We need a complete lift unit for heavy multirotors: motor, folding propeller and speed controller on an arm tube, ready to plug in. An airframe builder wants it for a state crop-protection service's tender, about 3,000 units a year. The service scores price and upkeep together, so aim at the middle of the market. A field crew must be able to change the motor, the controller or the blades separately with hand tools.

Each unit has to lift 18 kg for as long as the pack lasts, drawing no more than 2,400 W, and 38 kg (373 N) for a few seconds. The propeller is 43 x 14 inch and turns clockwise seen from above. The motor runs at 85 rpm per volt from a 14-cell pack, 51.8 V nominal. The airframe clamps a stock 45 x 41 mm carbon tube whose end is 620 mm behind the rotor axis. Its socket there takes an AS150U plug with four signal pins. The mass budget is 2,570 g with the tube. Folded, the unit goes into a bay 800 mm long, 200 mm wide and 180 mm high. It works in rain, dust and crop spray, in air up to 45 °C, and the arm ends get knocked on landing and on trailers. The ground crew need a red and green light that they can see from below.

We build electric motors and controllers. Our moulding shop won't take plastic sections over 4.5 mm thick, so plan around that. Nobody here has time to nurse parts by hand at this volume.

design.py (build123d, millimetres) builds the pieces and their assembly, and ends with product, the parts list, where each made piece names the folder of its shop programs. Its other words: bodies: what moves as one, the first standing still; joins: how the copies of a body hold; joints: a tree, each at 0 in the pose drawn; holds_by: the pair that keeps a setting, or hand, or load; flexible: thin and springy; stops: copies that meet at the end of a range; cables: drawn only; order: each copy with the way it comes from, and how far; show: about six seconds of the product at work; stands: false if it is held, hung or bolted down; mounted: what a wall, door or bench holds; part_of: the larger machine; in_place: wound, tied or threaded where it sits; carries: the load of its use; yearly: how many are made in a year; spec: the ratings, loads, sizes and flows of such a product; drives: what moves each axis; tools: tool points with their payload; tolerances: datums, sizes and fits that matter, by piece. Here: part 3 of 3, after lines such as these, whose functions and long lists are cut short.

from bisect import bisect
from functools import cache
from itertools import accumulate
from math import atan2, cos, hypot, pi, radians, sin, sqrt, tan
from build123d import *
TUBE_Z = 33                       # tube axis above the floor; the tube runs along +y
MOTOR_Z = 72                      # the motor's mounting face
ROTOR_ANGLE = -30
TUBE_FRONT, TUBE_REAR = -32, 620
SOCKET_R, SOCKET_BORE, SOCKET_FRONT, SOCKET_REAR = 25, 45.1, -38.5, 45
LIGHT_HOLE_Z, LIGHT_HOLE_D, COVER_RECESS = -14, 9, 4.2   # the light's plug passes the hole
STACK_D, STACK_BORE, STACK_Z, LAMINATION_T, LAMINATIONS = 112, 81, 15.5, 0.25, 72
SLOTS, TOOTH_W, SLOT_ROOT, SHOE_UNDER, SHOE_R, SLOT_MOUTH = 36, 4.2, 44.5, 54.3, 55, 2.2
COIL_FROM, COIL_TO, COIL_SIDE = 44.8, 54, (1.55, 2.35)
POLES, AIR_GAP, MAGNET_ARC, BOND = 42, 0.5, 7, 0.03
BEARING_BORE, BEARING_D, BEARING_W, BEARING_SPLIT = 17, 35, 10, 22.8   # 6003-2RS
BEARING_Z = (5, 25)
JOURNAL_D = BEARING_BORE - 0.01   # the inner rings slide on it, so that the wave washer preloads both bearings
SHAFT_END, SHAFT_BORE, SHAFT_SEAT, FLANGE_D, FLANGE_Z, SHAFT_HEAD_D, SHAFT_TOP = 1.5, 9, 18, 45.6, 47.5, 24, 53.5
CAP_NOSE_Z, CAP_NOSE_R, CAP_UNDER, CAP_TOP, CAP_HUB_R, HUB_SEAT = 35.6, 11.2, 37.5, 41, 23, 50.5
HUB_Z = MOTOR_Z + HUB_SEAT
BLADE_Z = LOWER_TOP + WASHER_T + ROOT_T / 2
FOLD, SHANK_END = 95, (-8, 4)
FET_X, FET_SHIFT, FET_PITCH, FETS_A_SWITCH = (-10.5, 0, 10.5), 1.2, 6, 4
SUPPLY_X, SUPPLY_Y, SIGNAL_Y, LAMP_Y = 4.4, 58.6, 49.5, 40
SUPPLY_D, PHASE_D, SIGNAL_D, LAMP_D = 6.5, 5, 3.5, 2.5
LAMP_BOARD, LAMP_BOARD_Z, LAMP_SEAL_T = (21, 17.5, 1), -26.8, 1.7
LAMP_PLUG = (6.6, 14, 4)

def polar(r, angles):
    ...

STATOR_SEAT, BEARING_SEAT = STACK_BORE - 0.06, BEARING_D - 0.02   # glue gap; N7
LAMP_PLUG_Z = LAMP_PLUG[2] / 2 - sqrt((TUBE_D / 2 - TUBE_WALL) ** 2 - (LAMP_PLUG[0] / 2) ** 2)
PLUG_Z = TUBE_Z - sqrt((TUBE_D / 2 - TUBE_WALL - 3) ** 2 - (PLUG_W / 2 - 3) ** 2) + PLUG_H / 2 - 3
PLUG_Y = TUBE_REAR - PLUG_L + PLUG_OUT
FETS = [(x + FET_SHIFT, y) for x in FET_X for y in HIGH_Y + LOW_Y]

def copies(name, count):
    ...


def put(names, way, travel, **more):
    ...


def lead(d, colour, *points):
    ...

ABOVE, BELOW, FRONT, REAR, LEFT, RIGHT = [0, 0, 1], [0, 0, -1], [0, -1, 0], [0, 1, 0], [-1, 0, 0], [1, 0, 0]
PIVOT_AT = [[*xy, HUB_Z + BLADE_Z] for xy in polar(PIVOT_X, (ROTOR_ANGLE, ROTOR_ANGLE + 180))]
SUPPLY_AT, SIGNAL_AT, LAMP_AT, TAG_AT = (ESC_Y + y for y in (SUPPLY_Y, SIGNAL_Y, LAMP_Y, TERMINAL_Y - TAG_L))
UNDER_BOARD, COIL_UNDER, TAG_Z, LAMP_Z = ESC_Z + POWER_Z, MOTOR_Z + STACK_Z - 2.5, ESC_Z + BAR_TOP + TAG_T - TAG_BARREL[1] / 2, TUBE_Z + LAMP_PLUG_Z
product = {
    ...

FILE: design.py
    "joins": [
        # The tube is lacquered, and its drilled edges and the mount's bare socket are sealed with jointing compound, which keeps water from between carbon and aluminium
        ["Motor mount-1", "Arm tube-1", "clamp"], ["Strap-1", "Arm tube-1", "clamp"], ["Controller base-1", "Arm tube-1", "clamp"],
        *[[name, "Motor base-1", "glue"] for name in copies("Lamination", LAMINATIONS)],
        ["Stack coat-1", f"Lamination-{LAMINATIONS}", "glue"],
        *[[name, "Stack coat-1", "glue"] for name in copies("Coil", SLOTS)],
        *[[name, "Rotor can-1", "glue"] for name in copies("Magnet", POLES)],
        *[[name, "Motor base-1", "press"] for name in copies("Bearing outer ring", 2)],
        ["Thermal pad-1", "Controller cover-1", "glue"],
        ["Shaft-1", "Rotor cap-1", "press"], ["Rotor cap-1", "Rotor can-1", "glue"], ["Circlip-1", "Shaft-1", "snap"],
        ["Floor grommet-1", "Controller base-1", "press"], ["Phase grommet-1", "Phase bar-2", "press"], ["Light seal-1", "Light lens-1", "press"],
        *[[name, "Power board-1", "solder"] for name in [*copies("MOSFET", len(FETS)), *copies("Phase bar", 3), "Link header-1", "Signal connector-1", "Light connector-1"]],
        ["Link socket-1", "Logic board-1", "solder"],
        *[[f"Blade-{k}", f"Blade {insert}-{k}", "overmould"] for k in (1, 2) for insert in ("eye", "core")],
        # The plug hangs on its leads, and lies in the tube's mouth until the airframe takes it
        ["Supply plug-1", "Arm tube-1", "rests"], ["Light plug-1", "Arm tube-1", "rests"],
    ],
    "joints": [
        {"name": "rotor", "type": "hinge", "on": "frame", "moves": "rotor", "at": [0, 0, MOTOR_Z + BEARING_Z[1]], "axis": BELOW},
        *[{"name": f"{side} fold", "type": "hinge", "on": "rotor", "moves": f"{side} blade", "at": at, "axis": ABOVE, "range": [-FOLD, FOLD], "holds_by": [f"Friction washer-{k + 3}", f"Blade-{k + 1}"]}
          for k, (side, at) in enumerate(zip(("right", "left"), PIVOT_AT))],
    ],
    "stops": [{"joint": f"{side} fold", "at": at, "between": [f"Blade-{k + 1}", "Lower hub plate-1"]} for k, side in enumerate(("right", "left")) for at in (-FOLD, FOLD)],
    # 0.097 N m an ampere at the crest: 87 A for good, and 230 A for seconds, of which saturation and hot magnets take a tenth each.
    # 18 kg of thrust takes 7.7 N m at 2,600 rpm, and 38 kg 16.4 N m at 3,700; there the bridge runs six-step, whose fundamental is 57 V from 51.8.
    # It starts with 4 N m at most until the blades have swung out, so that the pivots, which slip at 4.8 N m, don't let the stops strike the blades
    "drives": [{"joint": "rotor", "by": ["Coil-1", "Magnet-1"], "rated": 8.4, "peak": 18.1, "speed": 22200, "brake": False}],
    # The payload is the sustained thrust, which pulls upward
    "tools": [{"on": "Lower hub plate-1", "at": [0, 0, HUB_Z + BLADE_Z], "payload_kg": 18}],
    "carries": [{"on": ["Lower hub plate-1"], "newtons": 373, "way": ABOVE}],
    # Rails. Pack: 14 cells, 51.8 V (58.8 V full), 45 A in hover and 140 A for seconds, from the supply plug by two 8 AWG leads to the power board.
    #   Twelve hybrid polymer capacitors share the bridge's ripple, 33 A in hover.
    #   12 V, 0.3 A: step-down converter on the power board, for the gate drivers, the light and the logic board.
    #   3.3 V, 0.1 A: step-down converter on the logic board, for the processor, the current amplifiers, the opto-coupler and the CAN transceiver.
    # Motor: three half bridges of four MOSFETs a switch, by the phase bars, their terminals and three 10 AWG leads to the coils.
    #   At 87 A the MOSFETs lose 26 W, and their open tops stand 7 K over the cover.
    #   No brake and no encoder: the phases' currents and voltages give the angle.
    # Sensors: in each phase a pair of shunts with Kelvin leads and a divider; a bus divider and a thermistor; all through the board link to the processor.
    # Light: two low-side switches on the logic board, by the three-core lead through the tube, and its plug.
    # Throttle and stop: PWM, through an opto-coupler, and CAN by the signal lead. The flight controller disarms the bridge; pulling the plug isolates it.
    #   The plug's four signal pins carry throttle, its return, CAN high and CAN low. The lead's screen ends on the power board only; the pack's minus is the CAN's ground.
    # Protection: the processor holds the torque, worked out from power and speed, to 16.8 N m and the current to 230 A, and from 100 C brings it down toward 87 A, so that the rotor keeps turning.
    #   Only a short circuit, over 280 A, opens the bridge. A surge diode clamps the bus. The fuse belongs to the pack, in the airframe.
    "cables": [
        *[lead(SUPPLY_D, colour, ((x, SUPPLY_AT, UNDER_BOARD), BELOW), ((x, SUPPLY_AT, TUBE_Z + 16), BELOW), ((x, SUPPLY_AT + 22, TUBE_Z - 6), REAR), ((x, PLUG_Y - 60, TUBE_Z - 6), REAR), ((1.5 * x, PLUG_Y, PLUG_Z + 1), REAR))
          for x, colour in ((SUPPLY_X, "red"), (-SUPPLY_X, "black"))],
        lead(SIGNAL_D, "grey", ((0, SIGNAL_AT, UNDER_BOARD - 7.3), BELOW), ((0, SIGNAL_AT, TUBE_Z + 10), BELOW), ((0, SIGNAL_AT + 26, PLUG_Z - 4), REAR), ((0, PLUG_Y, PLUG_Z - 4), REAR)),
        # The light's lead lies in a loop, so that its plug can be drawn out through the mount's front
        lead(LAMP_D, "black", ((0, LAMP_AT, UNDER_BOARD - 7.3), BELOW), ((0, LAMP_AT, TUBE_Z + 16), BELOW), ((0, LAMP_AT - 30, TUBE_Z + 14), FRONT), ((0, 90, TUBE_Z + 14), FRONT),
             ((0, 82, TUBE_Z + 6), BELOW), ((0, 90, TUBE_Z - 2), REAR), ((0, 125, TUBE_Z - 2), REAR), ((0, 133, TUBE_Z - 10), BELOW), ((0, 125, LAMP_Z), FRONT), ((0, LAMP_PLUG[1] / 2, LAMP_Z), FRONT)),
        lead(LAMP_D, "black", ((0, -LAMP_PLUG[1] / 2, LAMP_Z), FRONT), ((0, TUBE_FRONT, TUBE_Z + LIGHT_HOLE_Z), FRONT), ((0, SOCKET_FRONT - LAMP_SEAL_T, TUBE_Z + LIGHT_HOLE_Z), FRONT),
             ((0, SOCKET_FRONT - 10, TUBE_Z + LAMP_BOARD_Z + LAMP_BOARD[2]), BELOW)),
        *[lead(PHASE_D, colour, ((x, TAG_AT, TAG_Z), FRONT), ((x, (COIL_FROM + COIL_TO) / 2, COIL_UNDER), ABOVE)) for x, colour in zip(FET_X, ("blue", "yellow", "orange"))],
    ],
    "order": [
        {"group": "stator", "steps": [
            {"put": ["Lamination-1"]},
            *[put(name, ABOVE, 5) for name in copies("Lamination", LAMINATIONS)[1:]],
            # The stack is bonded hot under pressure, deburred and coated before it is wound; the pole faces are masked for that, and then sprayed 0.03 thick
            {"put": ["Stack coat-1"], "in_place": "poured"}, *[{"put": copies("Coil", SLOTS)[k::3], "in_place": "wound"} for k in range(3)]]},
        # Two guide pins line the flange's holes up as the shaft is pressed in. The finished bell is balanced on its journal in two planes,
        # to grade G6.3 (6 g mm), with epoxy putty in the cap's pockets and in the can below the magnets
        {"group": "bell", "steps": [
            {"put": ["Rotor cap-1"]}, put("Shaft-1", ABOVE, 55), put("Rotor can-1", BELOW, 40), put(copies("Magnet", POLES), BELOW, 40),
            put("Fan ring-1", ABOVE, 20), put("Fan cover-1", ABOVE, 12), put(copies("Fan screw", 6), ABOVE, 15), put("Wave washer-1", BELOW, 40)]},
        # A tubular anvil reaches through the empty lower seat, backs the upper bearing's inner ring and guides the shaft as the bell goes in.
        # The lower bearing follows under a ram that bears on both its rings, with the base clamped by its rim and the shaft backed at its flange
        {"group": "motor", "steps": [
            {"put": ["Motor base-1"]}, put(["Bearing outer ring-2", "Bearing inner ring-2"], ABOVE, 15), put("@stator", ABOVE, 30), put("@bell", ABOVE, 45),
            put(["Bearing outer ring-1", "Bearing inner ring-1"], BELOW, 20), put("Shim-1", BELOW, 10), put("Circlip-1", BELOW, 10),
            put("Bearing cover-1", BELOW, 10), put(copies("Cover screw", 3), BELOW, 12), put("Lead clamp-1", BELOW, 15), put(copies("Clamp screw", 2), BELOW, 25)]},
        {"group": "light", "steps": [{"put": ["Light lens-1"]}, put("Light board-1", REAR, 22), put("Light seal-1", REAR, 8)]},
        {"group": "power stage", "steps": [
            {"put": ["Power board-1"]}, put(copies("MOSFET", len(FETS)), ABOVE, 5), put(["Link header-1", "Signal connector-1", "Light connector-1", *copies("Phase bar", 3)], BELOW, 10),
            put("Phase grommet-1", FRONT, 28)]},
        {"group": "logic", "steps": [{"put": ["Logic board-1"]}, put("Link socket-1", ABOVE, 6)]},
        # The cover lies on its fins for these steps, and the leads are plugged in last, in the open
        {"group": "heat sink", "steps": [
            {"put": ["Controller cover-1"]}, put("Case gasket-1", BELOW, 10), put("Thermal pad-1", BELOW, 15), put("@power stage", BELOW, 20), put(copies("Board screw", 2), BELOW, 15),
            put(copies("Board spacer", 4), BELOW, 20), put("@logic", BELOW, 15), put(copies("Board screw", 6)[2:], BELOW, 12)]},
        # The floor grommet is threaded on the leads before their plugs are fitted; these then pass the slots in the base and in the tube
        {"group": "controller", "steps": [
            {"put": ["Controller base-1"]}, put("Floor grommet-1", ABOVE, 25), put("Terminal block-1", ABOVE, 20), put(copies("Block screw", 2), ABOVE, 25), put(copies("Terminal nut", 3), ABOVE, 20),
            put("@heat sink", ABOVE, 30), put(copies("Case screw", 4), ABOVE, 35)]},
        # Each blade leaves the mould with its eye and its core in it; the two are a matched pair, whose moments agree within 10 g mm
        *[{"group": f"moulding {k}", "steps": [{"put": [f"Blade eye-{k}"]}, put(f"Blade core-{k}", [*way, 0], 15), put(f"Blade-{k}", ABOVE, 15)]}
          for k, way in enumerate(polar(1, (ROTOR_ANGLE, ROTOR_ANGLE + 180)), 1)],
        {"put": ["Arm tube-1"]},
        put("Supply plug-1", REAR, 40),
        put("@controller", ABOVE, 30), put("Strap-1", BELOW, 50), put(copies("Strap washer", 4), ABOVE, 40), put(copies("Strap screw", 4), ABOVE, 50),
        put("Motor mount-1", FRONT, 85), put(["Lock screw-1"], LEFT, 25), put(["Lock screw-2"], RIGHT, 25), put(copies("Pinch screw", 2), LEFT, 40),
        {"put": ["Light plug-1"], "path": [[0, 0, LIGHT_HOLE_Z - LAMP_PLUG_Z], [0, -60, 0]]}, put("@light", FRONT, 20), put(copies("Light screw", 2), FRONT, 30),
        put("@motor", ABOVE, 30), put(copies("Motor screw", 4), BELOW, 80),
        put(copies("Phase connector", 3), ABOVE, 15), put(copies("Terminal washer", 3), ABOVE, 15), put(copies("Terminal screw", 3), ABOVE, 25),
        put("Phase hood-1", ABOVE, 60), put(copies("Hood screw", 2), ABOVE, 60),
        put("Guard-1", BELOW, 90),
        put(["Front guard spacer-1", "Rear guard spacer-1"], LEFT, 45), put(copies("Guard washer", 4)[:2], LEFT, 40), put(["Front guard screw-1", "Rear guard screw-1"], LEFT, 50),

        put(["Front guard spacer-2", "Rear guard spacer-2"], RIGHT, 45), put(copies("Guard washer", 4)[2:], RIGHT, 40), put(["Front guard screw-2", "Rear guard screw-2"], RIGHT, 50),
        put("Lower hub plate-1", ABOVE, 15), put(copies("Hub screw", 4), ABOVE, 30), put(copies("Pivot sleeve", 2), ABOVE, 15), put(copies("Friction washer", 4)[:2], ABOVE, 25),
        put("@moulding 1", ABOVE, 40), put("@moulding 2", ABOVE, 40), put(copies("Friction washer", 4)[2:], ABOVE, 15), put(copies("Disc spring", 2), ABOVE, 15), put("Upper hub plate-1", ABOVE, 15),
        put(copies("Bolt washer", 2), ABOVE, 10), put(copies("Spring washer", 2), ABOVE, 10), put(copies("Pivot bolt", 2), ABOVE, 40),
    ],
    "show": [
        {"move": {"right fold": 90, "left fold": -90}, "seconds": 1.2},
        {"move": {"right fold": 0, "left fold": 0}, "seconds": 1},
        {"light": True, "seconds": 0.3},
        {"move": {"rotor": 1800}, "seconds": 3.5, "steady": True},
    ],
    # The bearing seats are drawn in the middle of N7; the shaft sits in the cap with H7/p6
    "tolerances": {"Shaft": {"features": [{"at": [JOURNAL_D / 2, 0, BEARING_Z[1]], "size": "h6"}]},
                   "Motor base": {"features": [{"at": [BEARING_SEAT / 2, 0, z + BEARING_W / 2], "size": "JS7"} for z in BEARING_Z]},
                   "Rotor cap": {"features": [{"at": [SHAFT_SEAT / 2, 0, CAP_TOP], "size": "H7"}]}},
    "spec": {"grams": 2570, "volts": 51.8, "watts": 2400,
             "loads": [{"on": "Lower hub plate-1", "newtons": 373, "way": ABOVE}, {"joint": "rotor", "newton_metres": 16.8}]},
}
